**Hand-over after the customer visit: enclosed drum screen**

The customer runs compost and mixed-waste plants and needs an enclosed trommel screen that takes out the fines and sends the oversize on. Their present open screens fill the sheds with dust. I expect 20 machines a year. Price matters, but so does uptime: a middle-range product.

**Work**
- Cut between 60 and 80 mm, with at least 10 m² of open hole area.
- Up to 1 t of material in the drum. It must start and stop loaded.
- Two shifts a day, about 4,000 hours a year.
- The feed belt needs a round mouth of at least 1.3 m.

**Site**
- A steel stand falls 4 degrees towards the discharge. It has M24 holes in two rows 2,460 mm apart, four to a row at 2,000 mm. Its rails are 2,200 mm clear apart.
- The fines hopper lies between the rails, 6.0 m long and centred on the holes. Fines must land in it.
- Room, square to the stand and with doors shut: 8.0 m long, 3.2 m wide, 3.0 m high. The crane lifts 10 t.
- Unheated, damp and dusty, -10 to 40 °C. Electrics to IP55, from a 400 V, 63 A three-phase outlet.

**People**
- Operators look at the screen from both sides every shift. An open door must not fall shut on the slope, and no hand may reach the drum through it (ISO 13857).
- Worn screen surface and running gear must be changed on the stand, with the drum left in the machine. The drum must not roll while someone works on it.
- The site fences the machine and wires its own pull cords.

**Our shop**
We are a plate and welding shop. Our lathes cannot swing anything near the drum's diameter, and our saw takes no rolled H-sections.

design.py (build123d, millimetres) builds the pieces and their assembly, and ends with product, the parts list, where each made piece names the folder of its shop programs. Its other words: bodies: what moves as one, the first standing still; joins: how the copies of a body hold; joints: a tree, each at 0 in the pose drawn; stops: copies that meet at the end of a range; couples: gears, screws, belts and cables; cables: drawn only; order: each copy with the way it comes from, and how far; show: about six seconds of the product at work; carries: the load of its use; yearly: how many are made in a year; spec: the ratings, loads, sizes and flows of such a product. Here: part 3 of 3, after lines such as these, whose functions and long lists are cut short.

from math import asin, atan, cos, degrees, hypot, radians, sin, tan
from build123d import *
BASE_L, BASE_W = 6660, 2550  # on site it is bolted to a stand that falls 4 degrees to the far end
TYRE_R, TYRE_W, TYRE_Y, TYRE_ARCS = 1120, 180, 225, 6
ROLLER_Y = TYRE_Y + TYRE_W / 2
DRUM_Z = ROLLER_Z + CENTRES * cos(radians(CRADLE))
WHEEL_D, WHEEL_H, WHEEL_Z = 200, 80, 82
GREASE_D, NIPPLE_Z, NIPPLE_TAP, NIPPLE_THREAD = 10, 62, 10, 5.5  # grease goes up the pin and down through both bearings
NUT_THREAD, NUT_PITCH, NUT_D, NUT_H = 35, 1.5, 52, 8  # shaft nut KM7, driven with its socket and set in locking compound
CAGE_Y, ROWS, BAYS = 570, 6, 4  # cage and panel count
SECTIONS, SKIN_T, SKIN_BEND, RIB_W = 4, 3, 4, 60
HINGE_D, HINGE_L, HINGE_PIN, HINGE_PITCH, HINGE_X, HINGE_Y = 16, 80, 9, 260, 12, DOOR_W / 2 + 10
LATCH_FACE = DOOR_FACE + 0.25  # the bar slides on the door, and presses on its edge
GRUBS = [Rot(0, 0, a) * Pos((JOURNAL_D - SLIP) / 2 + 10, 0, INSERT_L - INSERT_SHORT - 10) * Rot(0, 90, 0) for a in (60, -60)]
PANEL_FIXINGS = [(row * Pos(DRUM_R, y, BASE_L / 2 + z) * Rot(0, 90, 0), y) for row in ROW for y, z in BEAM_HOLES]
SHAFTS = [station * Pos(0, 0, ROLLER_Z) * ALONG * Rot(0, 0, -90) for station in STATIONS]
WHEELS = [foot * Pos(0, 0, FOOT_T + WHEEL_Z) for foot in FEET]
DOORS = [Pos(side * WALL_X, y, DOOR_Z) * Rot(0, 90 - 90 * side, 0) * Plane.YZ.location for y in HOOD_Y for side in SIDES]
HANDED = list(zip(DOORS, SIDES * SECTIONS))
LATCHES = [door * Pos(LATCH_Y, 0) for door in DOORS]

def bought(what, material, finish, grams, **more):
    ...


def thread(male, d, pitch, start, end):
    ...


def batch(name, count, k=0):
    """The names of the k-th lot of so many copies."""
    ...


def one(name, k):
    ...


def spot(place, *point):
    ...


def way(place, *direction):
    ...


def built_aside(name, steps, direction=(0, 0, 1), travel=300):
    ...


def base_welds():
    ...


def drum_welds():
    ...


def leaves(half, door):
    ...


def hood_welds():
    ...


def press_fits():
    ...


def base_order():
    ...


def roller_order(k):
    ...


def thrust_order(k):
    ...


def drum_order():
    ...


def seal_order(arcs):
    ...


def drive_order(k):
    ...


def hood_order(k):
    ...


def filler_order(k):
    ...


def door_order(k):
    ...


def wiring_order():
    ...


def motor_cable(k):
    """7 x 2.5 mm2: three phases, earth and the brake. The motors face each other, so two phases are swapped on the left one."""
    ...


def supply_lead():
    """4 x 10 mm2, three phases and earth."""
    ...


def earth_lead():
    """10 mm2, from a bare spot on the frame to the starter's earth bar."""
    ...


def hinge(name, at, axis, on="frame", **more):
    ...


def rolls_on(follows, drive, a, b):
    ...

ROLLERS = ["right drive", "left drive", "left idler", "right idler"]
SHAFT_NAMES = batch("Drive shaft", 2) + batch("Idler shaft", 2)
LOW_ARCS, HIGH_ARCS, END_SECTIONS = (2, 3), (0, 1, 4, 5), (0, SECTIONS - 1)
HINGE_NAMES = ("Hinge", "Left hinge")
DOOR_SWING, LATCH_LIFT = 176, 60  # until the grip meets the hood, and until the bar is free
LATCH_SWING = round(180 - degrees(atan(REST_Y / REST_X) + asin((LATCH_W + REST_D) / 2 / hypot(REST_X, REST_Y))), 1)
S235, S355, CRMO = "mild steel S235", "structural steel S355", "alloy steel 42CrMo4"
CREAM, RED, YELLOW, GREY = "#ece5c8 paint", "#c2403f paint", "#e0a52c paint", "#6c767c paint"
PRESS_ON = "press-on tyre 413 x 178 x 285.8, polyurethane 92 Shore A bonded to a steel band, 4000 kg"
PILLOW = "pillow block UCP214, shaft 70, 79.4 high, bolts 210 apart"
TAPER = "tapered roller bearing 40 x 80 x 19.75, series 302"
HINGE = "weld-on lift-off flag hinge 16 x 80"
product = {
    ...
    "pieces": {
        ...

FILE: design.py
        "Starter": bought("enclosed soft starter 400 V 32 A, IP55: lockable fused main switch, reversing and brake contactors, a 15 A breaker for each motor, "
                          "start, stop, inching both ways, emergency stop, terminals for the site's pull cords and fence switches", "steel", "light grey paint", 14000),
        "Supply plug": bought("mains plug IEC 60309, 63 A 400 V, IP66/IP67, three phases and earth", "PA6", "red plastic", 800),
        "Drum seal": bought("extruded wiper lip profile 85 x 4, EPDM 60 Shore A, by the metre", "rubber EPDM", "black rubber", 440),
        "Earth lug": bought("tubular earth lug 10 mm2, M8", "copper", "tin", 6),

        "Grommet": bought("rubber end bush for square tube 40 x 2, bore 28", "rubber", "black rubber", 16),
        "Pillow block": bought(PILLOW, "cast iron", "#d9d6c8 paint", 5300),
        "Pillow block ring": bought(PILLOW, "bearing steel 100Cr6", "bright steel", 1100, threads=[thread(False, 10, 1.5, spot(grub, 0, 0, -1.5), spot(grub, 0, 0, -10)) for grub in GRUBS]),
        "Tread band": bought(PRESS_ON, S355, "blackened steel", 12500),
        "Roller tread": bought(PRESS_ON, "polyurethane rubber", "#34363a plastic", 12500),
        "Roller key": bought("parallel key DIN6885 A 22 x 14 x 160", "steel C45", "bright steel", 375),
        "Gear key": bought("parallel key DIN6885 A 18 x 11 x 140", "steel C45", "bright steel", 210),
        "Rubber bush": bought("bonded rubber-metal bush 16 x 45 x 50", "steel sleeves with rubber between", "blackened steel", 220),
        "Taper cup": bought(TAPER, "bearing steel 100Cr6", "ground steel", 139),
        "Taper cone": bought(TAPER, "bearing steel 100Cr6", "ground steel", 281),
        "Shaft seal": bought("radial lip seal 50 x 72 x 8, bare steel case, NBR lip", "steel", "bright steel", 37),
        "Lock nut": bought("shaft nut KM7, M35x1.5, with locking compound", "steel", "bright steel", 53, threads=[thread(False, NUT_THREAD, NUT_PITCH, (0, 0, 0), (0, 0, NUT_H))]),
        "Grease nipple": bought("straight cone-head grease nipple, thread M10 x 1", "steel", "zinc steel", 6, threads=[thread(True, 10, 1, (0, 0, 0), (0, 0, -NIPPLE_THREAD))]),
        **{f"{name} {half} leaf": bought(f"{HINGE}, {hand} hand", S235, YELLOW, 120) for name, hand in zip(HINGE_NAMES, ("right", "left")) for half in ("pin", "eye")},
        "Latch screw": bought("shoulder screw 10 x 10, M8, ISO 7379, 12.9", "alloy steel 12.9", "blackened steel", 20, threads=[thread(True, 8, 1.25, (0, 0, -2.8), (0, 0, -13))]),  # its nut gets 6 N m, which the shoulder's seat bears
    },
    "bodies": {
        "frame": [],
        "drum": [*batch("Shell", 2), *batch("Tyre", 2), *batch("Tyre face arc", 2 * TYRE_ARCS), *batch("Tyre back arc", 2 * TYRE_ARCS), *batch("Lip half", 2), *batch("Strap lug", 2),
                 *batch("Cage ring arc", 2 * ROWS), *batch("Cage beam", ROWS), *batch("Hoop arc", ROWS * (BAYS - 1)),
                 *batch("Screen panel", ROWS * BAYS), *batch("Lifter", ROWS * BAYS), *batch("Panel bolt", len(PANEL_FIXINGS)), *batch("Panel nut", len(PANEL_FIXINGS))],
        **{name: [SHAFT_NAMES[k], one("Roller key", k), one("Roller centre", k), one("Tread band", k), one("Roller tread", k), *batch("Pillow block ring", 2, k), *batch("Grub screw", 4, k)]
           + [one(part, k) for part in ("Gear key", "Gear sleeve", "Shaft retainer", "Retainer washer", "Retainer bolt") if k < 2] for k, name in enumerate(ROLLERS)},
        **{f"thrust {k + 1}": [one("Thrust wheel", k), one("Shaft seal", k), one("Cap shim", k), one("Thrust cap", k), *batch("Taper cup", 2, k), *batch("Cap screw", 4, k)] for k in range(4)},
        **{f"door {k + 1}": [one("Door", k), one("Door gasket", k), one("Latch screw", k), one("Latch nut", k), one("Latch pin", k), *batch("Latch washer", 2, k), *leaves("eye", k)]
           for k in range(len(DOORS))},
        **{f"latch {k + 1}": [one("Latch bar", k)] for k in range(len(DOORS))},
    },
    "joins": [*base_welds(), *drum_welds(), *hood_welds(), *press_fits()],  # MAG welds
    "joints": [
        *[hinge(name, spot(shaft, 0, 0, ROLLER_Y), [0, 1, 0]) for name, shaft in zip(ROLLERS, SHAFTS)],
        hinge("drum", [0, BASE_L / 2, DRUM_Z], [0, 1, 0], lifts_off=True),  # it also floats 2.5 either way between the thrust rollers
        *[hinge(f"thrust {k + 1}", spot(wheel, 0, 0, WHEEL_H / 2), way(wheel, 0, 0, 1)) for k, wheel in enumerate(WHEELS)],
        *[hinge(f"door {k + 1}", spot(door, HINGE_Y, 0, HINGE_X), [0, 0, side], range=[0, DOOR_SWING], after={f"latch {k + 1}": LATCH_LIFT}, lifts_off=True)
          for k, (door, side) in enumerate(HANDED)],
        *[hinge(f"latch {k + 1}", spot(latch, 0, 0, LATCH_FACE), [-1, 0, 0], f"door {k + 1}", range=[0, LATCH_SWING], holds_by="hand") for k, latch in enumerate(LATCHES)],
    ],
    "stops": [{"joint": f"latch {k + 1}", "at": angle, "between": [one("Latch bar", k), one(stop, k)]}
              for k in range(len(DOORS)) for angle, stop in ((0, "Latch keeper"), (LATCH_SWING, "Latch pin"))],
    "couples": [
        # Both near rollers drive the drum, and on the slope the far tyre's side turns the far thrust wheels
        rolls_on("drum", ROLLERS[0], "Tyre-1", "Roller tread-1"),
        *[rolls_on(ROLLERS[k], "drum", one("Roller tread", k), one("Tyre", k // 2)) for k in (1, 2, 3)],
    ],
    "cables": [supply_lead(), earth_lead(), *[motor_cable(k) for k in range(2)]],
    "order": [
        *base_order(),
        *[step for k in range(4) for step in (*roller_order(k), *thrust_order(k))],
        *seal_order(LOW_ARCS),
        *built_aside("drum", list(drum_order()), travel=2000),
        *[step for k in range(2) for step in drive_order(k)],
        *[step for k in range(SECTIONS) for step in hood_order(k)],
        *[step for k in range(4) for step in filler_order(k)],
        *seal_order(HIGH_ARCS),
        *[step for k in range(len(DOORS)) for step in door_order(k)],
        *wiring_order(),
    ],
    "carries": [{"on": [one("Screen panel", BAYS + k) for k in range(BAYS)], "newtons": 10000}],  # the charge; it tumbles near the bottom and does not go round
    "spec": {"volts": 400, "watts": 15000, "ip": 55, "size": [7040, 2850, 2680], "grams": 8260000,
             "loads": [{"joint": name, "newton_metres": 1030} for name in ROLLERS[:2]]},
    "show": [
        {"move": {ROLLERS[0]: 1600}, "seconds": 4, "steady": True},
        {"move": {"latch 1": LATCH_SWING}, "seconds": 0.7},
        {"move": {"door 1": 110}, "seconds": 1.3},
    ],
}
